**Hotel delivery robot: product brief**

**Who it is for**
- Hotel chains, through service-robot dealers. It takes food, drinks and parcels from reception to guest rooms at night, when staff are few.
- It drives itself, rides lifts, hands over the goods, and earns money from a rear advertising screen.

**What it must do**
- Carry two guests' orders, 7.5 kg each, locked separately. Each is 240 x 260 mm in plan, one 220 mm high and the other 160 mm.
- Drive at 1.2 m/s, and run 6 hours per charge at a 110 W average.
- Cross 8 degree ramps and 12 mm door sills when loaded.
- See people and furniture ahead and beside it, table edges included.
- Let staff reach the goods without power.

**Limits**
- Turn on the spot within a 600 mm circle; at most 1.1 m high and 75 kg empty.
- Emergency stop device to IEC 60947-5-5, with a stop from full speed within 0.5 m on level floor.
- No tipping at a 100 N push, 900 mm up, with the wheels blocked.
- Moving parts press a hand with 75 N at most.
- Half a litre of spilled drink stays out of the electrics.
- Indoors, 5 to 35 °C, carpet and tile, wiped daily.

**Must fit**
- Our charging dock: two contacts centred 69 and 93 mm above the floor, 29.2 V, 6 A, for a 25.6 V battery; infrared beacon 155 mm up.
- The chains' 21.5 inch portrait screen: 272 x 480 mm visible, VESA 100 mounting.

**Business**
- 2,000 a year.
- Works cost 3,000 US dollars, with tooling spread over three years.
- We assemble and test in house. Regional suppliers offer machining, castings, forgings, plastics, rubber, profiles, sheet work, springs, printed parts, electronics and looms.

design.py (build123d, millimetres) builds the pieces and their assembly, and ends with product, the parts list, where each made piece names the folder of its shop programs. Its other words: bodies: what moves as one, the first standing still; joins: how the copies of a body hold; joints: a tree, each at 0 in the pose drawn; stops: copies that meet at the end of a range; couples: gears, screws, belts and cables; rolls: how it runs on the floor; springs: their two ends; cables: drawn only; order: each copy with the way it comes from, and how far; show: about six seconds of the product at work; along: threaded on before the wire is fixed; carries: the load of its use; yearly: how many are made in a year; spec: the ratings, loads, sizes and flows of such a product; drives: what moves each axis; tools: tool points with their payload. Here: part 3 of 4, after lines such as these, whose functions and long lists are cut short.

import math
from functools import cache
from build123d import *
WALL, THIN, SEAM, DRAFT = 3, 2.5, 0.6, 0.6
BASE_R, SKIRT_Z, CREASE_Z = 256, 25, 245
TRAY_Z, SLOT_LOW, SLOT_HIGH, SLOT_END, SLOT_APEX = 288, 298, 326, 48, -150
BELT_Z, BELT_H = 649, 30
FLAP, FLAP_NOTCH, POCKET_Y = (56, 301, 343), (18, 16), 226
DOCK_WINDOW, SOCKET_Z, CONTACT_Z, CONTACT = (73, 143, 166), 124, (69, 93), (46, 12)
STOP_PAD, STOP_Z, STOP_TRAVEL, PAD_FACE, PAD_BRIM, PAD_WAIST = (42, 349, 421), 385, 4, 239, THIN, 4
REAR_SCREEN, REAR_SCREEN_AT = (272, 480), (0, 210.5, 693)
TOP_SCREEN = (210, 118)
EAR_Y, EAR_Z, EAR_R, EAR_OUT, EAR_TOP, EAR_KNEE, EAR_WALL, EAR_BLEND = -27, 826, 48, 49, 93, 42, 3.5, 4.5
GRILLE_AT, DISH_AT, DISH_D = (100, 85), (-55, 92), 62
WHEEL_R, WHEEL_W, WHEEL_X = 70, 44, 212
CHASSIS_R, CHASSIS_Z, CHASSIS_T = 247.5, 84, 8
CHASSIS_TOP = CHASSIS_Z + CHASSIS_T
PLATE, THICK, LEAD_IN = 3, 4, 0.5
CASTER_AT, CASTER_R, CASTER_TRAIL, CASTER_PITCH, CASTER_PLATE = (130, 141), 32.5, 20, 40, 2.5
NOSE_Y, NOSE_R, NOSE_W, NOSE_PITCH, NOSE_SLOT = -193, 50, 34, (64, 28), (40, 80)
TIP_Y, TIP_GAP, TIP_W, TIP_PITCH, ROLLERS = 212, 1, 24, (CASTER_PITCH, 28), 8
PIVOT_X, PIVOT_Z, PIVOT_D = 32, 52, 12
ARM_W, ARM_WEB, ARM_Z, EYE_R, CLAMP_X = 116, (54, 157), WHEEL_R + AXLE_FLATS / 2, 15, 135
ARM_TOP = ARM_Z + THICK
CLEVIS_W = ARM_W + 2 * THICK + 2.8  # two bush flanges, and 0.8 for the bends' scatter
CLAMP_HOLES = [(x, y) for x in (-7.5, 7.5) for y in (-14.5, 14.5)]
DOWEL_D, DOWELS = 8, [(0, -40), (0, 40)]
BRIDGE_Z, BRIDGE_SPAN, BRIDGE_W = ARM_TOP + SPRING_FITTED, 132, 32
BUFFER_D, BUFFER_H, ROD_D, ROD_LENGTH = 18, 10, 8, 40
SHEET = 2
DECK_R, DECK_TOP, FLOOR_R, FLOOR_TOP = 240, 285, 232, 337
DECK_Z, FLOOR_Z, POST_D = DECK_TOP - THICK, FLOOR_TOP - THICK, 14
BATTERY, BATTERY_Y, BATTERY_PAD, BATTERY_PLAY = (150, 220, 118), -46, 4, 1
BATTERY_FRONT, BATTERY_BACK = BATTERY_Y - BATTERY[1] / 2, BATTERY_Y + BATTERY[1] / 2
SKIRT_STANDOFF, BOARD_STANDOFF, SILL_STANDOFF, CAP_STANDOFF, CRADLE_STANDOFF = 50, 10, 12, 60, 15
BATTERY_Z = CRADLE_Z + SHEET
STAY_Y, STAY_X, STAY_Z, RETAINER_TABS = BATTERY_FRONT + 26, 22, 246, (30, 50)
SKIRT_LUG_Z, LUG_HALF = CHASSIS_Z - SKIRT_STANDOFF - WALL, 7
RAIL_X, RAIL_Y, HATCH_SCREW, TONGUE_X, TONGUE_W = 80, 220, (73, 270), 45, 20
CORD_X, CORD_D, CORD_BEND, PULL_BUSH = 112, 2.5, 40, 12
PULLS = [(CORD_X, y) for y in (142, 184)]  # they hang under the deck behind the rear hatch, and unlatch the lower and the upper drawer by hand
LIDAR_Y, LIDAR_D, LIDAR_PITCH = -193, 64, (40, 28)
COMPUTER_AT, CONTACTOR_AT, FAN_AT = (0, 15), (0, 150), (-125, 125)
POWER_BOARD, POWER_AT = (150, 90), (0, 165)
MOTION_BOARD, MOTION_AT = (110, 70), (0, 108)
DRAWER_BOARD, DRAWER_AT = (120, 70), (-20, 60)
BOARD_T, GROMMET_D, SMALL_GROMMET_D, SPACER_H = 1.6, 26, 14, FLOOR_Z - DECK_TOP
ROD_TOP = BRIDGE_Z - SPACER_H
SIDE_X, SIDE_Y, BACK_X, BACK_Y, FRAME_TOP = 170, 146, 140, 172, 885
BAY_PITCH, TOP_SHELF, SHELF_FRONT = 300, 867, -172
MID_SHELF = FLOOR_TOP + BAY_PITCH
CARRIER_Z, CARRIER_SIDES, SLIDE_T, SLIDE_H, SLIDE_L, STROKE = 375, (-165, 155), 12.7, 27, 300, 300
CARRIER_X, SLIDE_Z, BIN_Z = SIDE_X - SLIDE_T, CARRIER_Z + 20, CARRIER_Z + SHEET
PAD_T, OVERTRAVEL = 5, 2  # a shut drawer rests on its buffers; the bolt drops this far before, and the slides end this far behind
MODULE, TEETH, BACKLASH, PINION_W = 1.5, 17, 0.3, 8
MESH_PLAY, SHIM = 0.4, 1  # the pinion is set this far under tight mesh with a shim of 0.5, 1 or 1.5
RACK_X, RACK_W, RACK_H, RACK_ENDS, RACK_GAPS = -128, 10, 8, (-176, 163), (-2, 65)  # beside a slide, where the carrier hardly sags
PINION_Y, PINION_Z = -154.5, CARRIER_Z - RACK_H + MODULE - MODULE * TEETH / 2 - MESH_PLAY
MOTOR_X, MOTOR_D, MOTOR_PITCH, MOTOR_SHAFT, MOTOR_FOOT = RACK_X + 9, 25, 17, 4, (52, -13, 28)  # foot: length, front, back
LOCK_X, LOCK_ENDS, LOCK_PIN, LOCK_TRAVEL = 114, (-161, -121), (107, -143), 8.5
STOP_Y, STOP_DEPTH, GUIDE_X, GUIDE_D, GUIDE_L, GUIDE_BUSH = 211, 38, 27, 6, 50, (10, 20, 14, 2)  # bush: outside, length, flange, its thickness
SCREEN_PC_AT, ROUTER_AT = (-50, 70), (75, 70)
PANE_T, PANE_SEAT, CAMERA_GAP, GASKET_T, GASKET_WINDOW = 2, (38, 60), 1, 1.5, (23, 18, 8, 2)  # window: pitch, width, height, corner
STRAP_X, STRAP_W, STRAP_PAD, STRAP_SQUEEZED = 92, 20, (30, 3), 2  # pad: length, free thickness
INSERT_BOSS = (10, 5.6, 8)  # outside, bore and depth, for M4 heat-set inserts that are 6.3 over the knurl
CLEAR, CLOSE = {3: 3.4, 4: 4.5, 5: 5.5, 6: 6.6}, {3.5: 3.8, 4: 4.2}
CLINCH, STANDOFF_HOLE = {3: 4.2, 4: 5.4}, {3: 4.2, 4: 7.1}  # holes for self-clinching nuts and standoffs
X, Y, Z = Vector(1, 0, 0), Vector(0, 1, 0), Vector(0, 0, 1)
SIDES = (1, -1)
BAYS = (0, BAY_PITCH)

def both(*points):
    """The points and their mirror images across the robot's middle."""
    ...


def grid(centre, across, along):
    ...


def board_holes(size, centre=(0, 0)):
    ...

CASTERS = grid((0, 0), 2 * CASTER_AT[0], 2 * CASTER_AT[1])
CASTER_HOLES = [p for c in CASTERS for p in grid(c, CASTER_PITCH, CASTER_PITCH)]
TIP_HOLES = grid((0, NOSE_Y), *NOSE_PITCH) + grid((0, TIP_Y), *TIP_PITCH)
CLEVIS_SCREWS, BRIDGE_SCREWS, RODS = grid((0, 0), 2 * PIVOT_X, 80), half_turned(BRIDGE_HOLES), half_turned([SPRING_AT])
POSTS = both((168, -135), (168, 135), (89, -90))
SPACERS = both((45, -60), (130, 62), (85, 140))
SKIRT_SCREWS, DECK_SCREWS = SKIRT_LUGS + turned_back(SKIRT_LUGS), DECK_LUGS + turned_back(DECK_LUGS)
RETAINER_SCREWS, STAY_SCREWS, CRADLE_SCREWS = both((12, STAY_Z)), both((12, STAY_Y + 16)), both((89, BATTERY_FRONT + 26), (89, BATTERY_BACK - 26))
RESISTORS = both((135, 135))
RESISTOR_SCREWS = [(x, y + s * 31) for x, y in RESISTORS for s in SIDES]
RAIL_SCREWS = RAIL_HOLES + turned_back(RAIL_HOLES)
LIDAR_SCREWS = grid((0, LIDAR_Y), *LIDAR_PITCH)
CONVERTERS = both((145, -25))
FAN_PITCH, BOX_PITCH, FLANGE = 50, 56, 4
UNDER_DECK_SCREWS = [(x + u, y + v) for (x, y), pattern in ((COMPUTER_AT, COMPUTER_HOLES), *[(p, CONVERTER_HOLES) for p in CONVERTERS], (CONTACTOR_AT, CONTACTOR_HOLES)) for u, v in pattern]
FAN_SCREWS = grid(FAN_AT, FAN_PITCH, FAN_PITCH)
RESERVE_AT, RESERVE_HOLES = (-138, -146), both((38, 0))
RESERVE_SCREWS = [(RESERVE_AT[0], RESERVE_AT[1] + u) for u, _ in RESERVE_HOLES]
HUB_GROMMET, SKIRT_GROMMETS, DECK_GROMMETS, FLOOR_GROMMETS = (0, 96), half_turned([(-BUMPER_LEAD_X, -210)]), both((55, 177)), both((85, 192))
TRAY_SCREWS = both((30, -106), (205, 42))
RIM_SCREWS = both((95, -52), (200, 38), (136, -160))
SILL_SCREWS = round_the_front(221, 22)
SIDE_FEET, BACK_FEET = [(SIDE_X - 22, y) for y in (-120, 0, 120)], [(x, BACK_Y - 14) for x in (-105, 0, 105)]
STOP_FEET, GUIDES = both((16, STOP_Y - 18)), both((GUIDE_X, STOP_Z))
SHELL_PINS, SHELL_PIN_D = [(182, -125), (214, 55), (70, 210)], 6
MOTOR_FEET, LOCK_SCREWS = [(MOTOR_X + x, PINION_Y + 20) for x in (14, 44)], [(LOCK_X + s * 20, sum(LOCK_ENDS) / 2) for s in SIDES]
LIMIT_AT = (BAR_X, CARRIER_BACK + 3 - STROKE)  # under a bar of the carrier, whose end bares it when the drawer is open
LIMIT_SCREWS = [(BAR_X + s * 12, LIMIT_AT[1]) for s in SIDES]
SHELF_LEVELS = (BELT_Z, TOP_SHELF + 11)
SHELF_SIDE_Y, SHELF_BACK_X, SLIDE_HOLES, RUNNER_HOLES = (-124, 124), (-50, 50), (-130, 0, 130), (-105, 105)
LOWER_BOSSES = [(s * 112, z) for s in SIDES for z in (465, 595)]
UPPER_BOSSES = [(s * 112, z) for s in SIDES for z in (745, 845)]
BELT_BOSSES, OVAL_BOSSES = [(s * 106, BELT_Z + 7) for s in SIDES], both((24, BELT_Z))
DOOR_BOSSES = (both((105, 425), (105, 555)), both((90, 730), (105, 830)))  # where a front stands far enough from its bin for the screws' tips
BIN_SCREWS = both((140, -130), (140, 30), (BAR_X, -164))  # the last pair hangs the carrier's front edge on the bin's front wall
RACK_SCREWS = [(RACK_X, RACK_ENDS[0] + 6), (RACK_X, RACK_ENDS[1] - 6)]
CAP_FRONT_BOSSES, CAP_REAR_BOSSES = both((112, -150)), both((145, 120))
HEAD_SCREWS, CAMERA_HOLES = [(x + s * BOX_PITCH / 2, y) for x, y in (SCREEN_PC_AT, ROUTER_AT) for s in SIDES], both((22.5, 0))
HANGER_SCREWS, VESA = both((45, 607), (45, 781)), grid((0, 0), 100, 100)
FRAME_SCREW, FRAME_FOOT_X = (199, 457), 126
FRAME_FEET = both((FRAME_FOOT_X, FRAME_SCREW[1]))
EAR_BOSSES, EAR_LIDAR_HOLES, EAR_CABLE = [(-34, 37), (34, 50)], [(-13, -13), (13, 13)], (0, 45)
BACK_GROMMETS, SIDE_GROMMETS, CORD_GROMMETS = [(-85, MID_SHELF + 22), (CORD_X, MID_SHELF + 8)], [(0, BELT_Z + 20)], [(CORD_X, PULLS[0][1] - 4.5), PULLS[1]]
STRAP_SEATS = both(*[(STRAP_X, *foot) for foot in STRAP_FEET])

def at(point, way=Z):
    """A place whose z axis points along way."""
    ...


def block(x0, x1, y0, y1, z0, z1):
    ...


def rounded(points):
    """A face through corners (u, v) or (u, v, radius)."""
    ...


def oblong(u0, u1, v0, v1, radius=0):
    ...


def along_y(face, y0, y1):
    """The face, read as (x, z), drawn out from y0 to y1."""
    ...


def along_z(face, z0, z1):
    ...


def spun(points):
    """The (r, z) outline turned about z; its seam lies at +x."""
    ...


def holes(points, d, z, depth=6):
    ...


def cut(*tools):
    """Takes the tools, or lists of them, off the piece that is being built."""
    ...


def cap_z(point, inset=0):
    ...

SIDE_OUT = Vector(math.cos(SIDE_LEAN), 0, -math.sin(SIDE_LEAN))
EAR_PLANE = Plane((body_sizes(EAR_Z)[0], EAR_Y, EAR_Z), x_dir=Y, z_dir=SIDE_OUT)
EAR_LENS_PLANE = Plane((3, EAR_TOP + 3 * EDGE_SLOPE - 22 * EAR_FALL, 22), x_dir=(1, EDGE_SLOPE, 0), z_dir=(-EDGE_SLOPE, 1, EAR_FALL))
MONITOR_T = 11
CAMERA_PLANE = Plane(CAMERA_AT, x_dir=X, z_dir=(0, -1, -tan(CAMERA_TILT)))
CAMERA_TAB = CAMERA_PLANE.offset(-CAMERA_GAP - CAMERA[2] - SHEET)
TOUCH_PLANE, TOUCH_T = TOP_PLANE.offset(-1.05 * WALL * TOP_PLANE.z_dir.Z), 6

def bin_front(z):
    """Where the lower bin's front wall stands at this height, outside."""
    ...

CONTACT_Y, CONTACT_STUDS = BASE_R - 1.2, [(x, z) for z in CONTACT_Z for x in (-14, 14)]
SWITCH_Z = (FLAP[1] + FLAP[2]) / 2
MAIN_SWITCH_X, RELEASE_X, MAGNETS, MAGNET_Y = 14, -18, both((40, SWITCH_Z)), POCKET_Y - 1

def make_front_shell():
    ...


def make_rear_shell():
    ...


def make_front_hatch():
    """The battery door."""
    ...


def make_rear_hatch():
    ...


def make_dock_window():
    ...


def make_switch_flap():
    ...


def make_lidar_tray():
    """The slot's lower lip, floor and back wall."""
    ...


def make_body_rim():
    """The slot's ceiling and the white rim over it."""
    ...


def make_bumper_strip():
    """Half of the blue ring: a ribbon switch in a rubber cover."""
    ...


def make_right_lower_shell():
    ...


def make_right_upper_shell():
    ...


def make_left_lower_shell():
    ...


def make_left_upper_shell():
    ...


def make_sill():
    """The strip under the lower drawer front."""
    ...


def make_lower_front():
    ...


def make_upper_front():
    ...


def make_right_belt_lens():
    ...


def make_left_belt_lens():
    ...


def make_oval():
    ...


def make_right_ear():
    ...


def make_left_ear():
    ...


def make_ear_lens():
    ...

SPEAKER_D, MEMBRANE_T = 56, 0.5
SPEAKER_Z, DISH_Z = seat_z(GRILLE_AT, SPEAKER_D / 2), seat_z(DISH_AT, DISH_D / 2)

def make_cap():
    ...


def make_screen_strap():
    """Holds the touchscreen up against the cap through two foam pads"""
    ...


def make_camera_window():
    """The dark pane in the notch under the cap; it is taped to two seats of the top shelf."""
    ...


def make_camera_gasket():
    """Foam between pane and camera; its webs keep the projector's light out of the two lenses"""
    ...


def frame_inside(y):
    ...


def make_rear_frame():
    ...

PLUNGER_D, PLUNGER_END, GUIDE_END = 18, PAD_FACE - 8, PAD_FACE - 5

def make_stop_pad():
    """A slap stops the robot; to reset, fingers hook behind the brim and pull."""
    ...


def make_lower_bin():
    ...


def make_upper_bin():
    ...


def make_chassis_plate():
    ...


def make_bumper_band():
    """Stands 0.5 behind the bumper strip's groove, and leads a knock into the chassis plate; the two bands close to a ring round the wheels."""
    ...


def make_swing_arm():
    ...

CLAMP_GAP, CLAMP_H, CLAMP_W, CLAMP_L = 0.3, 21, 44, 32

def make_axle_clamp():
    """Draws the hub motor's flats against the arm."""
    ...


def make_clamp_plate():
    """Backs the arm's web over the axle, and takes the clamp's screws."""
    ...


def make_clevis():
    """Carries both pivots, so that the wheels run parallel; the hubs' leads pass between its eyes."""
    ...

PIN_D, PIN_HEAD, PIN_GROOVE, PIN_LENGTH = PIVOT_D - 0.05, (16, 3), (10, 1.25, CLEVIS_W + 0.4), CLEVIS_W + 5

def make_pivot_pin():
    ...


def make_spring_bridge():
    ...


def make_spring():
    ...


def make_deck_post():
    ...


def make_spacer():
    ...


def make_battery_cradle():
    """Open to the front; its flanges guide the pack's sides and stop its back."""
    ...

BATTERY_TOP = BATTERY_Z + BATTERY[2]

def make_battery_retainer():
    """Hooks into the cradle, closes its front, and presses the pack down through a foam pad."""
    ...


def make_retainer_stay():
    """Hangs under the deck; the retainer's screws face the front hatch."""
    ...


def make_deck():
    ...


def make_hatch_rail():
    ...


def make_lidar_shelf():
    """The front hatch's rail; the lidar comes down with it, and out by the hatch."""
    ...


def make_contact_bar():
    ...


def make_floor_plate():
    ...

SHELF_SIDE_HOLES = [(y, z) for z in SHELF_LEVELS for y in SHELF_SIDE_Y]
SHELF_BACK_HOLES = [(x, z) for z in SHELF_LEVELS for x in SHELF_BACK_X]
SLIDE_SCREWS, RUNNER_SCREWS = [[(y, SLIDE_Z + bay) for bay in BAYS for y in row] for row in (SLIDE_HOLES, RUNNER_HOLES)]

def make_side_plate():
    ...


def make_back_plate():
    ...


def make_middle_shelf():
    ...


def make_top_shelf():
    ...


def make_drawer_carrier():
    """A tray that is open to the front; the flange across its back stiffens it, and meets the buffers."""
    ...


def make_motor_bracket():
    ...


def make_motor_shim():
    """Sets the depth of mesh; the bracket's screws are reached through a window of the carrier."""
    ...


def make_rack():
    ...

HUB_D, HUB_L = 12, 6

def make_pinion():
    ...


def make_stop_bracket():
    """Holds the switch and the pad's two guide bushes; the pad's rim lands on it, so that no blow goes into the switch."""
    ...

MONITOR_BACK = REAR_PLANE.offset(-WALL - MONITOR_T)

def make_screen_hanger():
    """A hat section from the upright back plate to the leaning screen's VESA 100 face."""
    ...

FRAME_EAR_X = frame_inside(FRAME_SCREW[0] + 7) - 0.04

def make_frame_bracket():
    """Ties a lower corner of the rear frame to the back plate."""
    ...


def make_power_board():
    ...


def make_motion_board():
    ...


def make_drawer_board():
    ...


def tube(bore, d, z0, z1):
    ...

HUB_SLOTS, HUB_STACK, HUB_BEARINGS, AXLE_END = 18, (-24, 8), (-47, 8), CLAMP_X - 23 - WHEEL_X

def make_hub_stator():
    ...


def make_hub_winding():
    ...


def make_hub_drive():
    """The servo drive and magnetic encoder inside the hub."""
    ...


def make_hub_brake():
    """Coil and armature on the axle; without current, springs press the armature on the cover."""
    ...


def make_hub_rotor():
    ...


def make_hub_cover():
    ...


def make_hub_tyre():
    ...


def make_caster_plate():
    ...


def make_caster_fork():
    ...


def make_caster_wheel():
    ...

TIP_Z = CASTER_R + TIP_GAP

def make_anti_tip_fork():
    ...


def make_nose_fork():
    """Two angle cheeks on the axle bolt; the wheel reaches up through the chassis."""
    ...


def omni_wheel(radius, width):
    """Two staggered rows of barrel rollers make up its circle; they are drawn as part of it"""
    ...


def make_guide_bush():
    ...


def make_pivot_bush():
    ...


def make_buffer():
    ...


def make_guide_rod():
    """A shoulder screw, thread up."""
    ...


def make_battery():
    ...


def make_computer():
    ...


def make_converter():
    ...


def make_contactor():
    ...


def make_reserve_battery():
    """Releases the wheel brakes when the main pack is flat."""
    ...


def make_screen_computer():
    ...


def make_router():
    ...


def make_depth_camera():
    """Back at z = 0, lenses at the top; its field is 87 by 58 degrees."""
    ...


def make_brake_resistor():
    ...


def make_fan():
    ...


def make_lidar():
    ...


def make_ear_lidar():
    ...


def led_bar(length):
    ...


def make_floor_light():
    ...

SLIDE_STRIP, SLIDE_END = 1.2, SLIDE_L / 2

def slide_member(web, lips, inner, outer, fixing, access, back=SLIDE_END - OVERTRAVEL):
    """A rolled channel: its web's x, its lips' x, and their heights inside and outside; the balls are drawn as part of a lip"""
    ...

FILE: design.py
def make_slide_rail():
    """The fixed member of a three-part ball slide."""
    with BuildPart() as part:
        add(slide_member(0, (-10, 0), SLIDE_H / 2 - SLIDE_STRIP, SLIDE_H / 2, SLIDE_HOLES, RUNNER_HOLES, SLIDE_END))
        add([block(-SLIDE_T + 0.5, 0, SLIDE_END, SLIDE_END + SLIDE_STRIP, -9, 9), block(-2.4, -1, -12, -8, 6, 10)])  # end stops
    return part.part


def make_slide_middle():
    with BuildPart() as part:
        add(slide_member(-3.8, (-9, -3.8), 9, SLIDE_H / 2 - SLIDE_STRIP - 0.05, (), SLIDE_HOLES + RUNNER_HOLES))
        add([block(-4, -1.4, STROKE / 2 - 8, STROKE / 2 - 4, 6, 10), block(-8, -4.8, -12, -8, -3, 3)])  # end stops
    return part.part


def make_slide_runner():
    with BuildPart() as part:
        add(slide_member(SLIDE_STRIP - SLIDE_T, (-SLIDE_T, -5.2), 5.6, 8.95, RUNNER_HOLES, SLIDE_HOLES))
        add(block(-12, -6, STROKE / 2 - 8, STROKE / 2 - 4, -3, 3))  # end stop
    return part.part


LOCK_TOP, BOLT_Z, BOLT_TIP = CARRIER_Z - 2, (CARRIER_Z - 8, CARRIER_Z - 3.5), LOCK_PIN[0] - 3.5
BOLT_Y = [LOCK_PIN[1] - STANDOFF_HOLE[4] / 2 - OVERTRAVEL - wide for wide in (9, 0)]

def make_drawer_lock():
    """Its slot takes the carrier's pin; solenoid, spring and a switch that closes when the bolt has dropped behind the pin lie inside."""
    (front, back), (x, y) = LOCK_ENDS, LOCK_PIN
    with BuildPart() as part:
        add([block(LOCK_X - 15, LOCK_X + 15, front, back, FLOOR_TOP, LOCK_TOP), along_z(oblong(LOCK_X - 25, LOCK_X + 25, front + 12, back - 12, 3), FLOOR_TOP, FLOOR_TOP + SHEET)])
        cut(along_z(rounded([(x - 6, front), (x + 6, front), (x + 4.5, front + 2), (x + 4.5, y + 5 + OVERTRAVEL), (x - 4.5, y + 5 + OVERTRAVEL), (x - 4.5, front + 2)]), BOLT_Z[0] - 2, LOCK_TOP))
        cut([block(BOLT_TIP + start, BOLT_TIP + 16 + LOCK_TRAVEL, BOLT_Y[0] - 0.05, BOLT_Y[1] + lug + 0.05, BOLT_Z[0] - 0.05, BOLT_Z[1] + 0.05) for start, lug in ((0, 0), (13, 2))])
        with BuildSketch(Plane.XY.offset(FLOOR_TOP)):
            with Locations(LOCK_SCREWS):
                SlotCenterToCenter(2 * OVERTRAVEL, CLEAR[4], rotation=90)  # the latch is set along the drawer's way
        extrude(amount=SHEET, mode=Mode.SUBTRACT)
    return part.part


def make_lock_bolt():
    """The pin of a closing drawer pushes it aside by its bevel."""
    x, (front, back) = BOLT_TIP, BOLT_Y
    return along_z(rounded([(x + 7.5, front), (x + 16, front), (x + 16, back + 2), (x + 13, back + 2), (x + 13, back), (x, back), (x, back - 1.5)]), *BOLT_Z)


def make_release_pull():
    return spun([(0, -PULL_BUSH), (3, -PULL_BUSH), (3, 0), (5, 0), (5, 2), (2.5, 2), (2.5, 20), (11, 22, 1), (11, 30, 3), (0, 30)])


def make_screw_plug():
    """The white cap over a hatch screw."""
    return spun([(2.6, 10), (3.52, 10), (3.64, 16), (0, 16), (0, 15), (2.6, 15)])


MOTOR_HOLES, MOTOR_L = [(0, s * MOTOR_PITCH / 2) for s in SIDES], 84


def make_gearmotor():
    with BuildPart() as part:
        r = MOTOR_D / 2
        revolve(Plane.XZ * rounded([(0, -MOTOR_L), (r - 2, -MOTOR_L), (r - 2, -73), (r, -73), (r, -57), (r - 0.3, -57), (r - 0.3, -25), (r, -25), (r, 0), (3.5, 0), (3.5, 2.5), (2.02, 2.5), (2.02, -8), (0, -8)]), Axis.Z)
        cut(holes(MOTOR_HOLES, 3, 0, 5))
    return part.part


def make_gearmotor_shaft():
    with BuildPart() as part:
        add(tube(0, MOTOR_SHAFT - 0.02, -7.95, 18))
        cut(block(1.5, 3, -3, 3, 6, 18))
    return part.part


def make_limit_switch():
    with BuildPart() as part:
        add([block(-6, 6, -8, 8, 0, CARRIER_Z - FLOOR_TOP - 3), block(-17, 17, -6, 6, 0, 3)])
        cut(holes(both((12, 0)), CLEAR[3], 0))
    return part.part


def make_stop_switch():
    with BuildPart() as part:
        add([tube(0, 25, 0, 3), tube(0, 22, -20, 0), block(-7.5, 7.5, -7.5, 7.5, -STOP_DEPTH, -20)])
        cut(tube(0, PLUNGER_D + 0.1, -STOP_TRAVEL - 4.5, 3))
    return part.part


def make_stop_plunger():
    return tube(0, PLUNGER_D, -4, PLUNGER_END - STOP_Y)


def make_monitor():
    """Back at z = 0, glass at the top; its driver box is at the lower end."""
    w, h = REAR_SCREEN[0] / 2, REAR_SCREEN[1] / 2
    with BuildPart() as part:
        extrude(oblong(-w - 8, w + 8, -h - 8, h + 8, 6), MONITOR_T, dir=Z)
        extrude(oblong(-w + 0.6, w - 0.6, -h + 0.6, h - 0.6, 3), MONITOR_T + 2.5, dir=Z)
        add(block(-w, w, -h - 6, -h + 50, -18, 0))
        cut(holes(VESA, 4, 0, 7))
    return part.part


def make_touchscreen():
    """A 9 inch panel (active area 198 by 112, outline 211 by 126) behind its cover glass."""
    w, h = TOP_SCREEN[0] / 2, TOP_SCREEN[1] / 2
    with BuildPart() as part:
        extrude(oblong(-w - 6, w + 6, -h - 7, h + 6, 3), TOUCH_T, dir=-Z)
        extrude(oblong(-w + 0.5, w - 0.5, -h + 0.4, h - 1.2, 3), 2, dir=Z)
    return part.part


def make_speaker():
    r = SPEAKER_D / 2
    return spun([(0, -22), (14, -22), (14, -11), (r - 3, -3), (r + 1, -3), (r + 1, 0), (r - 3, 0), (7, -7), (0, -5)])


def make_microphone():
    r, top = DISH_D / 2, round(cap_z((DISH_AT[0], DISH_AT[1] + DISH_D / 2))) - DISH_Z - 1
    return spun([(0, -8), (r + 3, -8), (r + 3, 0), (r - 0.4, 0), (r - 0.4, top, 1), (0, top)])


def grommet(sheet, hole=GROMMET_D):
    r = hole / 2
    return spun([(r - 2.5, -2), (r, -2), (r + 1, 0), (r, 0), (r, sheet), (r + 2.5, sheet), (r + 2.5, sheet + 2), (r - 2.5, sheet + 2)])


def make_rocker_switch():
    with BuildPart() as part:
        add([block(-9.5, 9.5, -6.35, 6.35, -11, 0), block(-10.5, 10.5, -7.5, 7.5, 0, 2), block(-3.9, 3.9, -2.4, 2.4, -17.1, -11), along_y(rounded([(-8.3, 2), (8.3, 2), (8.3, 5.1), (-8.3, 3.1)]), -5, 5)])
    return part.part


def make_release_button():
    return spun([(0, -19), (3, -19), (3, -12), (4, -12), (4, 0), (6, 0), (6, 3), (3.5, 3), (3.5, 6, 1), (0, 6)])


def make_charge_socket():
    return spun([(0, -13), (3.25, -13), (3.25, -8), (4, -8), (4, 0), (5, 0), (5, 2), (2.9, 2), (2.9, -7), (0, -7)])


def make_dock_receiver():
    return along_z(oblong(-15, 15, -7, 7, 2), 0, 6)


# ---------------------------------------------------------------- standard fasteners
WASHER_T = 0.8


def hexagon(flats, z):
    return Pos(0, 0, z) * rounded([(flats / math.sqrt(3) * math.cos(k * math.pi / 3), flats / math.sqrt(3) * math.sin(k * math.pi / 3)) for k in range(6)])


def nut(d, flats, height):
    return along_z(hexagon(flats, 0), 0, height) - tube(0, d, -1, height + 1)


@cache
def standard(name):
    """The standard part of this name, about the face that bears on the work."""
    kind, size = name.split()[:2]
    d, length = ([float(v) for v in size.lstrip("M").split("x")] + [0])[:2]
    shank = [(0, -length), (0.4 * d, -length), (d / 2, 0.1 * d - length)]
    if kind == "ISO7380":
        r, h = {3: 2.85, 4: 3.8, 5: 4.75, 6: 5.25}[d], 0.55 * d
        return spun([*shank, (d / 2, 0), (r, 0), (r, 0.2 * h), (0.75 * r, 0.7 * h), (0.42 * r, h), (0, h)]) - along_z(hexagon(0.62 * d, 0), 0.4 * h, h)
    if kind == "ISO4762":
        r = {3: 2.75, 4: 3.5, 5: 4.25, 6: 5}[d]
        return spun([*shank, (d / 2, 0), (r, 0), (r, d, 0.1 * d), (0, d)]) - along_z(hexagon(0.8 * d, 0), d / 2, d)
    if kind == "ISO10642":
        return spun([*shank, (d / 2, -0.62 * d), (1.12 * d, 0), (0, 0)]) - along_z(hexagon(0.66 * d, 0), -0.35 * d, 0)
    if kind == "ISO4026":
        return spun([*shank, (d / 2, 0), (0, 0)]) - along_z(hexagon(d / 2, 0), -d / 2, 0)
    if kind == "TAPPING":
        head = spun([(0, -length), (0.1 * d, -length), (d / 2, 0.8 * d - length), (d / 2, 0), (0.94 * d, 0), (0.94 * d, 0.48 * d), (0.64 * d, 0.83 * d), (0, 0.83 * d)])
        return head - [block(-1.8, 1.8, -0.4, 0.4, 1.3, d), block(-0.4, 0.4, -1.8, 1.8, 1.3, d)]
    if kind in ("ISO4032", "ISO4035"):
        return nut(d, *{3: (5.5, 2.4), 6: (10, 5.2), 8: (13, 4)}[d])
    if kind == "standoff":  # male end up
        return along_z(hexagon(d + 3 - (d == 3) / 2, 0), -length, 0) + tube(0, d, 0, 6) - tube(0, d, -length, 8 - length)
    if kind == "CLINCH":
        r, h = {3: (3.15, 1.5), 4: (3.95, 2)}[d]
        return spun([(d / 2, -0.9), (CLINCH[d] / 2, -0.9), (CLINCH[d] / 2, 0), (r, 0), (r, h), (d / 2, h)])
    if kind == "STANDOFF":
        return tube(d, STANDOFF_HOLE[d], 0, length)
    if kind == "DIN6799":
        return tube(d, 2 * d, 0, 1.2) - block(0, d, -0.42 * d, 0.42 * d, -1, 2)
    if kind == "ISO2338":
        return spun([(0, 0), (d / 2 - 0.8, 0), (d / 2, 0.8), (d / 2, length - 0.8), (d / 2 - 0.8, length), (0, length)])
    return tube(*{"insert": (d, INSERT_BOSS[1] + 0.04, -length, 0), "ISO7089": (d + 0.3, 2 * d + 1, 0, WASHER_T), "STUD": (0, d, 0, length), "MAGNET": (0, d, 0, length), "FOOT": (0, d, -length, 0)}[kind])


# ---------------------------------------------------------------- where the copies go
def from_above(points, z):
    return [at((*p, z)) for p in points]


def from_below(points, z):
    return [at((*p, z), -Z) for p in points]


def from_sides(points, x, way):
    """On both sides of the robot at (y, z), facing out (1) or in (-1)."""
    return [at((s * x, *p), X * (s * way)) for s in SIDES for p in points]


def across(points, y, way):
    return [Plane((p[0], y, p[1]), x_dir=X, z_dir=Y * way).location for p in points]


def in_bays(places):
    return [Pos(0, 0, bay) * place for bay in BAYS for place in places]


def on_ears(points, depth, flip=0):
    return [ear * Pos(s * u, v, depth) * Rot(flip, 0, 0) for s, ear in zip(SIDES, EARS) for u, v in points]


HALF_TURN = Rot(0, 0, 180)
EARS = [EAR_PLANE.location, Plane((-EAR_PLANE.origin.X, EAR_Y, EAR_Z), x_dir=-Y, z_dir=(-SIDE_OUT.X, 0, SIDE_OUT.Z)).location]
LENS = EAR_LENS_PLANE.offset(0.5)
LEFT_LENS = Plane((-LENS.origin.X, LENS.origin.Y, LENS.origin.Z), x_dir=(-LENS.x_dir.X, LENS.x_dir.Y, LENS.x_dir.Z), z_dir=(LENS.z_dir.X, -LENS.z_dir.Y, -LENS.z_dir.Z))
HUBS = [Plane((s * WHEEL_X, 0, WHEEL_R), x_dir=Y * s, z_dir=X * s).location for s in SIDES]
ARMS = [Location(), HALF_TURN]
PINS = [arm * across([(PIVOT_X, PIVOT_Z)], -CLEVIS_W / 2, 1)[0] for arm in ARMS]
MOTORS = in_bays([Plane((MOTOR_X, PINION_Y, PINION_Z), x_dir=Z, z_dir=-X).location])
PINIONS = [m * Pos(0, 0, MOTOR_X - RACK_X - PINION_W / 2) for m in MOTORS]
SLIDES = in_bays([Pos(SIDE_X, 0, SLIDE_Z), Pos(-SIDE_X, 0, SLIDE_Z) * Rot(0, 180, 0)])
BOARDS = [(POWER_BOARD, POWER_AT, CHASSIS_TOP), (MOTION_BOARD, MOTION_AT, DECK_TOP), (DRAWER_BOARD, DRAWER_AT, MID_SHELF)]
STOP = across([(0, STOP_Z)], STOP_Y, 1)[0]
HANGING = Rot(0, 180, 0)
COMPUTER_PLACE, CONTACTOR_PLACE, *CONVERTER_PLACES = [Pos(*p, DECK_Z) * HANGING for p in (COMPUTER_AT, CONTACTOR_AT, *CONVERTERS)]
SCREEN_PC_PLACE, ROUTER_PLACE = [Pos(*p, TOP_SHELF) for p in (SCREEN_PC_AT, ROUTER_AT)]
CAMERA_PLACE, BATTERY_PLACE = CAMERA_TAB.offset(SHEET).location, Pos(0, BATTERY_Y, BATTERY_Z)
RESERVE_PLACE = Pos(*RESERVE_AT, CHASSIS_TOP) * Rot(0, 0, 90)
HATCH_SEATS = across(both(HATCH_SCREW), -RAIL_Y - THIN, -1) + across(both(HATCH_SCREW), RAIL_Y + THIN, 1)
FRONT_SEATS = [at((x, bin_front(z - bay) + THIN + 0.05, z), Y) for bay, points in zip(BAYS, DOOR_BOSSES) for x, z in points]
TOUCH_PLACE = TOUCH_PLANE.location
STRAP_PADS = [TOUCH_PLACE * Pos(*p, -TOUCH_T - STRAP_SQUEEZED) for p in grid((0, 0), 2 * STRAP_X, 90)]
DOCK_PLACE = across([(0, sum(DOCK_WINDOW[1:]) / 2)], math.sqrt((BASE_R - WALL - 1.2) ** 2 - 15 ** 2), -1)[0]
ANTENNAS = on_ears([(110, 100), (110, 75)], -WALL, 180)[:3]

# Machine screws, set screws and standoffs carry a dry thread-locking patch
FASTENERS = {
    "Caster screw": ("ISO4762 M5x10", from_below(CASTER_HOLES + TIP_HOLES, CHASSIS_Z - CASTER_PLATE)),
    "Clevis dowel": (f"ISO2338 {DOWEL_D}x14", from_below(DOWELS, CHASSIS_TOP)),
    "Clevis screw": ("ISO7380 M6x12", from_below(CLEVIS_SCREWS, CHASSIS_Z - THICK)),
    "Clamp screw": ("ISO4762 M5x35", [arm * Pos(CLAMP_X, 0) * p for arm in ARMS for p in from_below(CLAMP_HOLES, ARM_Z - CLAMP_GAP - CLAMP_H)]),
    "Pin clip": (f"DIN6799 {PIN_GROOVE[0]}", [pin * Pos(0, 0, PIN_GROOVE[2] + 0.02) for pin in PINS]),
    "Bridge screw": ("ISO4762 M6x12", from_above(BRIDGE_SCREWS, CHASSIS_TOP + THICK)),
    "Guide screw": ("ISO7380 M6x16", from_above(RODS, BRIDGE_Z + THICK)),
    "Cradle standoff": (f"standoff M4x{CRADLE_STANDOFF} male-female", from_below(CRADLE_SCREWS, CHASSIS_TOP)),
    "Cradle screw": ("ISO7380 M4x8", from_above(CRADLE_SCREWS, BATTERY_Z)),
    "Stay nut": ("CLINCH M4", across(RETAINER_SCREWS, STAY_Y + SHEET, 1)),
    "Stay screw": ("ISO7380 M4x6", from_below(STAY_SCREWS, DECK_Z - SHEET)),
    "Retainer screw": ("ISO7380 M4x8", across(RETAINER_SCREWS, STAY_Y - SHEET, -1)),
    "Resistor screw": ("ISO7380 M3x8", from_above(RESISTOR_SCREWS, CHASSIS_TOP + 3)),
    "Reserve screw": ("ISO7380 M4x10", from_above(RESERVE_SCREWS, CHASSIS_TOP + FLANGE)),
    "Skirt standoff": (f"standoff M4x{SKIRT_STANDOFF} male-female", from_above(SKIRT_SCREWS, CHASSIS_Z)),
    "Board standoff": (f"standoff M3x{BOARD_STANDOFF} male-female", [p for size, centre, z in BOARDS[:2] for p in from_below(board_holes(size, centre), z)]),
    "Shelf standoff": (f"STANDOFF M3x{BOARD_STANDOFF + SHEET}", from_above(board_holes(DRAWER_BOARD, DRAWER_AT), MID_SHELF - SHEET)),
    "Board screw": ("ISO7380 M3x6", [p for size, centre, z in BOARDS for p in from_above(board_holes(size, centre), z + BOARD_STANDOFF + BOARD_T)]),
    "Chassis screw": ("ISO7380 M6x20", from_below(POSTS, CHASSIS_Z)),
    "Post screw": ("ISO7380 M6x16", from_above(POSTS, DECK_TOP)),
    "Spacer screw": ("ISO7380 M6x16", from_below(SPACERS, DECK_Z) + from_above(SPACERS, FLOOR_TOP)),
    "Rail screw": ("ISO7380 M4x6", from_below(RAIL_SCREWS, DECK_Z - SHEET)),
    "Hatch nut": ("CLINCH M3", across(both(HATCH_SCREW), SHEET - RAIL_Y, 1) + across(both(HATCH_SCREW), RAIL_Y - SHEET, -1)),
    "Unit screw": ("ISO7380 M4x8", from_below(UNDER_DECK_SCREWS, DECK_Z - FLANGE) + from_below(HEAD_SCREWS, TOP_SHELF - SHEET)),
    "Fan screw": ("ISO7380 M3x20", from_above(FAN_SCREWS, DECK_TOP + 15)),
    "Lidar screw": ("ISO7380 M3x6", from_below(LIDAR_SCREWS, DECK_Z - SHEET)),
    "Skirt screw": ("ISO7380 M4x8", from_below(SKIRT_SCREWS, SKIRT_LUG_Z)),
    "Shell screw": ("ISO7380 M4x8", from_below(DECK_SCREWS, DECK_Z - WALL)),
    "Tray screw": ("ISO7380 M4x8", from_above(TRAY_SCREWS, DECK_TOP + WALL)),
    "Hatch screw": ("ISO7380 M3x6", HATCH_SEATS),
    "Pull nut": ("ISO4032 M6", from_above(PULLS, DECK_TOP)),
    "Contact stud": ("STUD M3x12", across(CONTACT_STUDS, CONTACT_Y + SHEET, -1)),
    "Contact nut": ("ISO4032 M3", across(CONTACT_STUDS, CONTACT_Y - WALL, -1) + across(CONTACT_STUDS, CONTACT_Y - WALL - 2.4, -1)),  # locked in pairs, with the lead's eye between them
    "Panel nut": ("ISO4035 M8x1", across([(0, SOCKET_Z)], BASE_R - 3.3, -1) + across([(RELEASE_X, SWITCH_Z)], POCKET_Y - THIN, -1)),
    "Flap magnet": ("MAGNET 6x3", across(MAGNETS, MAGNET_Y, 1) + across(MAGNETS, MAGNET_Y + 3, 1)),
    "Rim screw": ("ISO7380 M4x12", from_below(RIM_SCREWS, SLOT_HIGH)),
    "Sill standoff": (f"standoff M4x{SILL_STANDOFF} male-female", from_below(SILL_SCREWS, FLOOR_TOP)),
    "Sill screw": ("ISO7380 M4x8", from_above(SILL_SCREWS, FLOOR_TOP + SILL_STANDOFF + WALL)),
    "Shell pin": (f"ISO2338 {SHELL_PIN_D}x20", from_above(both(*SHELL_PINS), FLOOR_Z)),
    "Foot screw": ("ISO7380 M4x6", from_above(both(*SIDE_FEET) + BACK_FEET, FLOOR_TOP + SHEET)),
    "Stop screw": ("ISO7380 M4x8", from_above(STOP_FEET, FLOOR_TOP + THICK)),
    "Guide pin": (f"ISO2338 {GUIDE_D}x{GUIDE_L}", across(GUIDES, GUIDE_END, -1)),
    "Shelf nut": ("CLINCH M4", [p for z in SHELF_LEVELS for p in from_sides([(y, z) for y in SHELF_SIDE_Y], SIDE_X - SHEET, -1) + across([(x, z) for x in SHELF_BACK_X], BACK_Y - SHEET, -1)]),
    "Shelf screw": ("ISO7380 M4x8", from_sides(SHELF_SIDE_HOLES, SIDE_X + SHEET, 1) + across(SHELF_BACK_HOLES, BACK_Y + SHEET, 1)),
    "Slide nut": ("CLINCH M4", from_sides(SLIDE_SCREWS, SIDE_X + SHEET, 1)),
    "Slide screw": ("ISO7380 M4x6", from_sides(SLIDE_SCREWS, SIDE_X - SLIDE_STRIP, -1)),
    "Carrier nut": ("CLINCH M4", in_bays(from_sides(RUNNER_SCREWS[:2], CARRIER_X - SHEET, -1))),
    "Carrier screw": ("ISO7380 M4x5", in_bays(from_sides(RUNNER_SCREWS[:2], CARRIER_X + SLIDE_STRIP, 1))),
    "Motor screw": ("ISO7380 M3x6", [m * p for m in MOTORS for p in from_above(MOTOR_HOLES, SHEET)]),
    "Set screw": ("ISO4026 M3x4", [p * at((5.5, 0, PINION_W + HUB_L / 2), X) for p in PINIONS]),
    "Bracket nut": ("CLINCH M4", from_below(MOTOR_FEET + LOCK_SCREWS, MID_SHELF - SHEET)),
    "Bracket screw": ("ISO7380 M4x8", in_bays(from_above(MOTOR_FEET, FLOOR_TOP + SHIM + SHEET))),
    "Lock screw": ("ISO7380 M4x6", in_bays(from_above(LOCK_SCREWS, FLOOR_TOP + SHEET))),
    "Lock pin": ("STANDOFF M4x10", in_bays(from_below([LOCK_PIN], BIN_Z))),
    "Limit nut": ("CLINCH M3", from_below(LIMIT_SCREWS, MID_SHELF - SHEET)),
    "Limit screw": ("ISO7380 M3x8", in_bays(from_above(LIMIT_SCREWS, FLOOR_TOP + 3))),
    "Rack standoff": ("STANDOFF M3x8", in_bays(from_below(RACK_SCREWS, BIN_Z))),
    "Rack screw": ("ISO10642 M3x8", in_bays(from_below(RACK_SCREWS, CARRIER_Z - RACK_H + 0.04))),
    "Bin screw": ("TAPPING 3.5x9.5", in_bays(from_below(BIN_SCREWS, CARRIER_Z))),
    "Front washer": ("ISO7089 M4", FRONT_SEATS),
    "Front screw": ("TAPPING 3.5x13", [seat * Pos(0, 0, WASHER_T) for seat in FRONT_SEATS]),
    "Drawer buffer": (f"FOOT 10x{PAD_T}", in_bays(across(both((130, CARRIER_Z + 13)), BACK_Y, 1))),
    "Side screw": ("TAPPING 3.5x9.5", from_sides(LOWER_BOSSES, SIDE_X, -1) + from_sides(UPPER_BOSSES, SIDE_X, -1)),
    "Belt screw": ("TAPPING 3.5x9.5", from_sides(BELT_BOSSES, SIDE_X, -1)),
    "Oval screw": ("TAPPING 3.5x9.5", across(OVAL_BOSSES, SHELF_FRONT + SHEET, 1)),
    "Ear insert": ("insert M4x8", on_ears(EAR_BOSSES, 0, 180)),
    "Ear screw": ("ISO7380 M4x10", on_ears(EAR_BOSSES, -WALL, 180)),
    "Ear lidar screw": ("ISO7380 M3x8", on_ears(EAR_LIDAR_HOLES, -WALL, 180)),
    "Camera screw": ("ISO7380 M3x6", [CAMERA_TAB.location * p for p in from_below(CAMERA_HOLES, 0)]),
    "VESA screw": ("ISO7380 M4x8", [MONITOR_BACK.location * p for p in from_below(VESA, -SHEET)]),
    "Hanger nut": ("CLINCH M4", across(HANGER_SCREWS + FRAME_FEET, BACK_Y + 2 * SHEET, 1)),
    "Hanger screw": ("ISO7380 M4x6", across(HANGER_SCREWS + FRAME_FEET, BACK_Y, -1)),
    "Frame nut": ("CLINCH M3", from_sides([FRAME_SCREW], FRAME_EAR_X - SHEET, -1)),
    "Frame screw": ("ISO7380 M3x8", from_sides([FRAME_SCREW], frame_inside(FRAME_SCREW[0]) + WALL + 0.02, 1)),
    "Cap insert": ("insert M4x8", from_below(CAP_FRONT_BOSSES, TOP_SHELF) + from_below(CAP_REAR_BOSSES, TOP_SHELF + CAP_STANDOFF) + [at(p, -Z) for p in STRAP_SEATS]),
    "Strap screw": ("ISO7380 M4x10", [at((x, y, z - PLATE), -Z) for x, y, z in STRAP_SEATS]),
    "Cap standoff": (f"standoff M4x{CAP_STANDOFF} male-female", from_above(CAP_REAR_BOSSES, TOP_SHELF + CAP_STANDOFF)),
    "Cap screw": ("ISO7380 M4x8", from_below(CAP_FRONT_BOSSES + CAP_REAR_BOSSES, TOP_SHELF - SHEET)),
}


def put(places, shape):
    return [place * shape for place in places]


def fasteners(name):
    return put(FASTENERS[name][1], standard(FASTENERS[name][0]))


if __name__ == "__main__":
    here = Location()
    assembly = Compound(children=[
        here * make_chassis_plate(),  # Chassis plate-1
        *put([here, HALF_TURN], make_bumper_band()),  # Bumper band
        *put([Pos(p) for p in CASTERS], make_caster_plate()),  # Caster plate
        *put([Pos(p) for p in CASTERS], make_caster_fork()),  # Caster fork
        *put([at((x, y + CASTER_TRAIL, CASTER_R), X) for x, y in CASTERS], make_caster_wheel()),  # Caster wheel
        Pos(0, NOSE_Y) * make_nose_fork(),  # Nose fork-1
        at((0, NOSE_Y, NOSE_R), X) * omni_wheel(NOSE_R, NOSE_W),  # Nose wheel-1
        Pos(0, TIP_Y) * make_anti_tip_fork(),  # Anti-tip fork-1
        at((0, TIP_Y, TIP_Z), X) * omni_wheel(CASTER_R, TIP_W),  # Anti-tip wheel-1
        here * make_clevis(),  # Clevis-1
        *put(ARMS, make_swing_arm()),  # Swing arm
        *put([arm * at((PIVOT_X, s * ARM_W / 2, PIVOT_Z), Y * -s) for arm in ARMS for s in SIDES], make_pivot_bush()),  # Pivot bush
        *put(PINS, make_pivot_pin()),  # Pivot pin
        *put([arm * Pos(CLAMP_X, 0, WHEEL_R) for arm in ARMS], make_axle_clamp()),  # Axle clamp
        *put([arm * Pos(CLAMP_X, 0, ARM_TOP) for arm in ARMS], make_clamp_plate()),  # Clamp plate
        *put(HUBS, make_hub_stator()),  # Hub stator
        *put(HUBS, make_hub_winding()),  # Hub winding
        *put(HUBS, make_hub_drive()),  # Hub drive
        *put(HUBS, make_hub_brake()),  # Hub brake
        *put([hub * Pos(0, 0, z) for hub in HUBS for z in HUB_BEARINGS], tube(17, 22.8, 0, 10)),  # Hub bearing inner ring
        *put([hub * Pos(0, 0, z) for hub in HUBS for z in HUB_BEARINGS], tube(22.9, 35, 0, 10)),  # Hub bearing outer ring
        *put(HUBS, make_hub_rotor()),  # Hub rotor
        *put(HUBS, make_hub_cover()),  # Hub cover
        *put(HUBS, make_hub_tyre()),  # Hub tyre
        *put(ARMS, make_spring_bridge()),  # Spring bridge
        *put(from_above(RODS, ARM_TOP), make_spring()),  # Spring
        *put(from_above(RODS, ROD_TOP), make_guide_rod()),  # Guide rod
        *put(from_above(RODS, ROD_TOP - BUFFER_H) + from_above(RODS, ROD_TOP - ROD_LENGTH), make_buffer()),  # Buffer
        *put(from_above(SPACERS, DECK_TOP) + from_above(RODS, ROD_TOP), make_spacer()),  # Spacer
        *put(from_above(POSTS, CHASSIS_TOP), make_deck_post()),  # Deck post
        Pos(*HUB_GROMMET, CHASSIS_Z) * grommet(CHASSIS_T),  # Chassis grommet-1
        *put(from_above(SKIRT_GROMMETS, CHASSIS_Z), grommet(CHASSIS_T, SMALL_GROMMET_D)),  # Skirt grommet
        here * make_battery_cradle(),  # Battery cradle-1
        BATTERY_PLACE * make_battery(),  # Battery-1
        Pos(0, BATTERY_FRONT + 12, BATTERY_TOP) * block(-60, 60, -8, 8, 0, BATTERY_PAD),  # Battery pad-1
        here * make_battery_retainer(),  # Battery retainer-1
        here * make_retainer_stay(),  # Retainer stay-1

        *put([Pos(*p, CHASSIS_TOP) for p in RESISTORS], make_brake_resistor()),  # Brake resistor
        RESERVE_PLACE * make_reserve_battery(),  # Reserve battery-1
        *put([here, HALF_TURN], make_floor_light()),  # Floor light
        Pos(*POWER_AT, CHASSIS_TOP + BOARD_STANDOFF) * make_power_board(),  # Power board-1
        here * make_deck(),  # Deck-1
        here * make_lidar_shelf(),  # Lidar shelf-1
        HALF_TURN * make_hatch_rail(),  # Hatch rail-1
        *put(from_below(PULLS, DECK_Z), make_release_pull()),  # Release pull
        COMPUTER_PLACE * make_computer(),  # Navigation computer-1
        *put(CONVERTER_PLACES, make_converter()),  # Converter
        CONTACTOR_PLACE * make_contactor(),  # Contactor-1
        Pos(*FAN_AT, DECK_TOP) * make_fan(),  # Fan-1
        Pos(*MOTION_AT, DECK_TOP + BOARD_STANDOFF) * make_motion_board(),  # Motion board-1
        *put(from_above(DECK_GROMMETS, DECK_Z) + from_above(FLOOR_GROMMETS, FLOOR_Z), grommet(THICK)),  # Deck grommet
        Pos(0, LIDAR_Y, DECK_Z) * make_lidar(),  # Lidar-1
        here * make_front_shell(),  # Front shell-1
        here * make_rear_shell(),  # Rear shell-1
        here * make_front_hatch(),  # Front hatch-1
        here * make_rear_hatch(),  # Rear hatch-1
        *put(HATCH_SEATS, make_screw_plug()),  # Screw plug
        here * make_dock_window(),  # Dock window-1
        DOCK_PLACE * make_dock_receiver(),  # Dock receiver-1
        across([(0, SOCKET_Z)], BASE_R - 0.8, 1)[0] * make_charge_socket(),  # Charge socket-1
        *put(across([(0, z) for z in CONTACT_Z], CONTACT_Y, 1), make_contact_bar()),  # Contact bar
        across([(MAIN_SWITCH_X, SWITCH_Z)], POCKET_Y, 1)[0] * make_rocker_switch(),  # Main switch-1
        across([(RELEASE_X, SWITCH_Z)], POCKET_Y, 1)[0] * make_release_button(),  # Release button-1
        here * make_switch_flap(),  # Switch flap-1
        *put([here, HALF_TURN], make_bumper_strip()),  # Bumper strip
        here * make_lidar_tray(),  # Lidar tray-1
        here * make_body_rim(),  # Body rim-1
        here * make_floor_plate(),  # Floor plate-1
        *put(from_above(CORD_GROMMETS, FLOOR_Z), grommet(THICK, SMALL_GROMMET_D)),  # Cord grommet
        *put([here, HALF_TURN], make_side_plate()),  # Side plate
        here * make_back_plate(),  # Back plate-1
        *put(across(BACK_GROMMETS, BACK_Y, 1), grommet(SHEET)),  # Back grommet
        *put(from_sides(SIDE_GROMMETS, SIDE_X, 1), grommet(SHEET, SMALL_GROMMET_D)),  # Side grommet
        here * make_middle_shelf(),  # Middle shelf-1
        here * make_top_shelf(),  # Top shelf-1
        Pos(*DRAWER_AT, MID_SHELF + BOARD_STANDOFF) * make_drawer_board(),  # Drawer board-1
        *put(in_bays([here]), make_motor_shim()),  # Motor shim
        *put(in_bays([here]), make_motor_bracket()),  # Motor bracket
        *put(MOTORS, make_gearmotor()),  # Gearmotor
        *put(MOTORS, make_gearmotor_shaft()),  # Gearmotor shaft
        *put(PINIONS, make_pinion()),  # Pinion
        *put(in_bays([Pos(*LIMIT_AT, FLOOR_TOP)]), make_limit_switch()),  # Limit switch
        *put(in_bays([here]), make_drawer_lock()),  # Drawer lock
        *put(in_bays([here]), make_lock_bolt()),  # Lock bolt
        *put(SLIDES, make_slide_rail()),  # Slide rail
        *put(SLIDES, make_slide_middle()),  # Slide middle
        *put(SLIDES, make_slide_runner()),  # Slide runner
        *put(in_bays([here]), make_drawer_carrier()),  # Drawer carrier
        *put(in_bays([here]), make_rack()),  # Rack
        here * make_lower_bin(),  # Lower bin-1
        Pos(0, 0, BAY_PITCH) * make_upper_bin(),  # Upper bin-1
        here * make_lower_front(),  # Lower front-1
        here * make_upper_front(),  # Upper front-1
        here * make_sill(),  # Sill-1
        here * make_right_lower_shell(),  # Right lower shell-1
        here * make_left_lower_shell(),  # Left lower shell-1
        here * make_right_upper_shell(),  # Right upper shell-1
        here * make_left_upper_shell(),  # Left upper shell-1
        here * make_right_belt_lens(),  # Right belt lens-1
        here * make_left_belt_lens(),  # Left belt lens-1
        here * make_oval(),  # Oval-1
        *put([Plane((s * (SIDE_X + SHEET), 0, BELT_Z), x_dir=Y, z_dir=X * s).location for s in SIDES], led_bar(196)),  # Side light
        *put(across(both((92, BELT_Z)), SHELF_FRONT, -1), led_bar(84)),  # Front light
        EARS[0] * make_right_ear(),  # Right ear-1
        EARS[1] * make_left_ear(),  # Left ear-1
        *put([EARS[0] * LENS.location, EARS[1] * LEFT_LENS.location], make_ear_lens()),  # Ear lens
        *put([EARS[0], EARS[1] * Rot(0, 0, 90)], make_ear_lidar()),  # Ear lidar
        *put(on_ears([(0, 64)], 0), led_bar(50)),  # Ear light
        *put(ANTENNAS, block(-30, 30, -7, 7, 0, 1)),  # Antenna
        here * make_stop_bracket(),  # Stop bracket-1
        *put(across(GUIDES, STOP_Y, -1), make_guide_bush()),  # Guide bush
        STOP * make_stop_switch(),  # Stop switch-1
        STOP * Pos(0, 0, -THICK - 5) * nut(22, 26, 5),  # Stop nut-1
        STOP * make_stop_plunger(),  # Stop plunger-1
        here * make_stop_pad(),  # Stop pad-1
        here * make_screen_hanger(),  # Screen hanger-1
        *put([Pos(0, 0, FRAME_SCREW[1]) * turn for turn in (here, HANGING)], make_frame_bracket()),  # Frame bracket
        MONITOR_BACK.location * make_monitor(),  # Monitor-1
        here * make_rear_frame(),  # Rear frame-1
        SCREEN_PC_PLACE * make_screen_computer(),  # Screen computer-1
        ROUTER_PLACE * make_router(),  # Router-1
        CAMERA_PLACE * make_depth_camera(),  # Depth camera-1
        CAMERA_PLANE.location * make_camera_window(),  # Camera window-1
        CAMERA_PLANE.offset(-GASKET_T).location * make_camera_gasket(),  # Camera gasket-1
        here * make_cap(),  # Cap-1
        TOUCH_PLACE * make_touchscreen(),  # Touchscreen-1
        *put([Pos(s * STRAP_X, 0) for s in SIDES], make_screen_strap()),  # Screen strap
        *put(STRAP_PADS, along_z(oblong(-STRAP_W / 2, STRAP_W / 2, -STRAP_PAD[0] / 2, STRAP_PAD[0] / 2), 0, STRAP_PAD[1])),  # Strap pad
        Pos(*GRILLE_AT, SPEAKER_Z - MEMBRANE_T) * tube(0, SPEAKER_D + 2, 0, MEMBRANE_T),  # Speaker membrane-1
        Pos(*GRILLE_AT, SPEAKER_Z - MEMBRANE_T) * make_speaker(),  # Speaker-1
        Pos(*DISH_AT, DISH_Z) * make_microphone(),  # Microphone-1
        *fasteners("Caster screw"),  # Caster screw
        *fasteners("Clevis dowel"),  # Clevis dowel
        *fasteners("Clevis screw"),  # Clevis screw
        *fasteners("Clamp screw"),  # Clamp screw
        *fasteners("Pin clip"),  # Pin clip
        *fasteners("Bridge screw"),  # Bridge screw
        *fasteners("Guide screw"),  # Guide screw
        *fasteners("Cradle standoff"),  # Cradle standoff
        *fasteners("Cradle screw"),  # Cradle screw
        *fasteners("Stay nut"),  # Stay nut
        *fasteners("Stay screw"),  # Stay screw
        *fasteners("Retainer screw"),  # Retainer screw
        *fasteners("Resistor screw"),  # Resistor screw
        *fasteners("Reserve screw"),  # Reserve screw
        *fasteners("Skirt standoff"),  # Skirt standoff
        *fasteners("Board standoff"),  # Board standoff
        *fasteners("Shelf standoff"),  # Shelf standoff
        *fasteners("Board screw"),  # Board screw
        *fasteners("Chassis screw"),  # Chassis screw
        *fasteners("Post screw"),  # Post screw
        *fasteners("Spacer screw"),  # Spacer screw
        *fasteners("Rail screw"),  # Rail screw
        *fasteners("Hatch nut"),  # Hatch nut
        *fasteners("Unit screw"),  # Unit screw
        *fasteners("Fan screw"),  # Fan screw
        *fasteners("Lidar screw"),  # Lidar screw
        *fasteners("Skirt screw"),  # Skirt screw
        *fasteners("Shell screw"),  # Shell screw
        *fasteners("Tray screw"),  # Tray screw
        *fasteners("Hatch screw"),  # Hatch screw
        *fasteners("Pull nut"),  # Pull nut
        *fasteners("Contact stud"),  # Contact stud
        *fasteners("Contact nut"),  # Contact nut
        *fasteners("Panel nut"),  # Panel nut
        *fasteners("Flap magnet"),  # Flap magnet
        *fasteners("Rim screw"),  # Rim screw
        *fasteners("Sill standoff"),  # Sill standoff
        *fasteners("Sill screw"),  # Sill screw
        *fasteners("Shell pin"),  # Shell pin
        *fasteners("Foot screw"),  # Foot screw
        *fasteners("Stop screw"),  # Stop screw
        *fasteners("Guide pin"),  # Guide pin
        *fasteners("Shelf nut"),  # Shelf nut
        *fasteners("Shelf screw"),  # Shelf screw
        *fasteners("Slide nut"),  # Slide nut
        *fasteners("Slide screw"),  # Slide screw
        *fasteners("Carrier nut"),  # Carrier nut
        *fasteners("Carrier screw"),  # Carrier screw
        *fasteners("Motor screw"),  # Motor screw
        *fasteners("Set screw"),  # Set screw
        *fasteners("Bracket nut"),  # Bracket nut
        *fasteners("Bracket screw"),  # Bracket screw
        *fasteners("Lock screw"),  # Lock screw
        *fasteners("Lock pin"),  # Lock pin
        *fasteners("Limit nut"),  # Limit nut
        *fasteners("Limit screw"),  # Limit screw
        *fasteners("Rack standoff"),  # Rack standoff
        *fasteners("Rack screw"),  # Rack screw
        *fasteners("Bin screw"),  # Bin screw
        *fasteners("Front washer"),  # Front washer
        *fasteners("Front screw"),  # Front screw
        *fasteners("Drawer buffer"),  # Drawer buffer
        *fasteners("Side screw"),  # Side screw
        *fasteners("Belt screw"),  # Belt screw
        *fasteners("Oval screw"),  # Oval screw
        *fasteners("Ear insert"),  # Ear insert
        *fasteners("Ear screw"),  # Ear screw
        *fasteners("Ear lidar screw"),  # Ear lidar screw
        *fasteners("Camera screw"),  # Camera screw
        *fasteners("VESA screw"),  # VESA screw
        *fasteners("Hanger nut"),  # Hanger nut
        *fasteners("Hanger screw"),  # Hanger screw
        *fasteners("Frame nut"),  # Frame nut
        *fasteners("Frame screw"),  # Frame screw
        *fasteners("Cap insert"),  # Cap insert
        *fasteners("Strap screw"),  # Strap screw
        *fasteners("Cap standoff"),  # Cap standoff
        *fasteners("Cap screw"),  # Cap screw
    ])


# ---------------------------------------------------------------- the product
def named(piece, *numbers):
    return [f"{piece}-{n}" for n in numbers]


def some(piece, first=1, last=None):
    return named(piece, *range(first, (last or len(FASTENERS[piece][1])) + 1))


def shared_out(copies, hosts):
    return [(copy, hosts[k * len(hosts) // len(copies)]) for k, copy in enumerate(copies)]


def step(copies, way, travel=60):
    return {"put": [copies] if isinstance(copies, str) else copies, "from": list(way), "travel": travel}


def driven(piece, first=1, last=None, sign=1, travel=25):
    """Steps that put these fasteners in along their own axes."""
    ways = {}
    for copy in some(piece, first, last):
        place = FASTENERS[piece][1][int(copy.rpartition("-")[2]) - 1]
        ways.setdefault(tuple(round(sign * v, 4) + 0 for v in Plane(place).z_dir), []).append(copy)
    return [step(copies, way, travel) for way, copies in ways.items()]


def group(name, steps, way, travel):
    return [{"group": name, "steps": steps}, step("@" + name, way, travel)]


def by_the_hatch(copy, lift):
    return {"put": [copy], "path": [[0, 0, lift], [0, -400, 0]]}


def tapped(points, d, depth=8):
    return [{"male": False, "d": d, "pitch": {3: 0.5, 4: 0.7}[d], "from": [*p, 0], "to": [*p, depth]} for p in points]


def thread(male, d, start, end):
    return {"male": male, "d": d, "pitch": {3: 0.5, 4: 0.7, 6: 1, 8: 1, 22: 1}[d], "from": list(start), "to": list(end)}


def made(material, finish, *names):
    return {name: {"folder": name.lower().replace(" ", "_"), "material": material, "finish": finish} for name in names}


def unit(name, finish, grams, **more):
    return {"bought": name, "finish": finish, "grams": grams, **more}


def fastener_piece(name):
    if not name.startswith(("standoff", "insert")):
        return {"bought": name}
    d, length = (int(v) for v in name.split()[1].lstrip("M").split("x"))
    if name.startswith("insert"):
        return unit(f"knurled heat-set {name} for a {INSERT_BOSS[1]} hole", "brass", 1, material="brass C360", threads=[thread(False, d, (0, 0, 0), (0, 0, -length))])
    return unit("hexagon " + name, "brass", round(0.075 * d * length), material="brass C360",
                threads=[thread(True, d, (0, 0, 0), (0, 0, 6)), thread(False, d, (0, 0, -length), (0, 0, 8 - length))])


WHITE, MAROON, DARK, ZINC, BLUE_LIGHT = "#efece6 plastic", "#6b2338 plastic", "#1f2a30 plastic", "zinc steel", "#22a8f0 plastic"
HUB = "servo hub motor 140 mm, 24 V 150 W, 8.5 N m, with built-in drive, encoder, CAN and power-off brake 6 N m"
CASTER, TIP_CASTER, SLIDE = "swivel plate castor 65 mm, 300 N", "fixed plate castor with double-row omni wheel 65 mm, 500 N", f"progressive three-part full-extension ball-bearing drawer slide {SLIDE_H} x {SLIDE_L}"
NOSE_CASTER, GEARMOTOR = "recessed fixed castor with double-row omni wheel 100 mm, 600 N", "DC gear motor 25 mm, 24 V 5 W, 100:1, with Hall encoder"
STOP_SWITCH = "emergency stop switch 22 mm to IEC 60947-5-5, latching, pull to reset, direct-opening NC, 24 V 3 A"
LOCK = "solenoid locker latch 24 V 10 W, holds 1500 N, with sprung bolt, latched switch, release lever and slotted flange"

PIECES = {
    **made("ABS", WHITE, "Front shell", "Rear shell", "Front hatch", "Rear hatch", "Switch flap", "Lidar tray", "Body rim", "Right ear", "Left ear"),
    **made("PC-ABS", MAROON, "Right lower shell", "Left lower shell", "Right upper shell", "Left upper shell", "Lower front", "Upper front", "Sill"),
    **made("ABS", WHITE, "Rear frame"),
    **made("ABS", "light grey plastic", "Lower bin", "Upper bin"),
    **made("PC-ABS", DARK, "Cap"),
    **made("ABS", "#d0202c plastic", "Stop pad"),
    **made("PC", BLUE_LIGHT, "Right belt lens", "Left belt lens"),
    **made("PC", "#10141c plastic", "Oval", "Dock window"),
    **made("acrylic", BLUE_LIGHT, "Ear lens"),
    **made("acrylic", "#10141c plastic", "Camera window"),
    **made("mild steel S235", ZINC, "Chassis plate", "Bumper band", "Deck", "Floor plate", "Clevis", "Swing arm", "Clamp plate", "Spring bridge", "Stop bracket", "Screen strap"),
    **made("steel DC01", ZINC, "Battery cradle", "Battery retainer", "Retainer stay", "Lidar shelf", "Hatch rail", "Side plate", "Back plate", "Middle shelf", "Top shelf", "Drawer carrier",
           "Motor bracket", "Motor shim", "Screen hanger", "Frame bracket"),
    **made("aluminium 6061-T6", "aluminium", "Axle clamp", "Deck post", "Spacer"),
    **made("stainless steel 303", "stainless steel", "Pivot pin"),
    **made("spring steel", "blackened steel", "Spring"),
    **made("brass C260", "nickel", "Contact bar"),
    **made("brass C360", "brass", "Pinion"),
    **made("free-cutting steel 11SMnPb30", ZINC, "Rack"),
    **made("foam", "black rubber", "Camera gasket"),
    **made("FR4", "green plastic", "Power board", "Motion board", "Drawer board"),
    "Hub stator": unit(HUB, "steel", 1030), "Hub winding": unit(HUB, "copper", 400), "Hub drive": unit(HUB, "green plastic", 60), "Hub brake": unit(HUB, "blackened steel", 420),
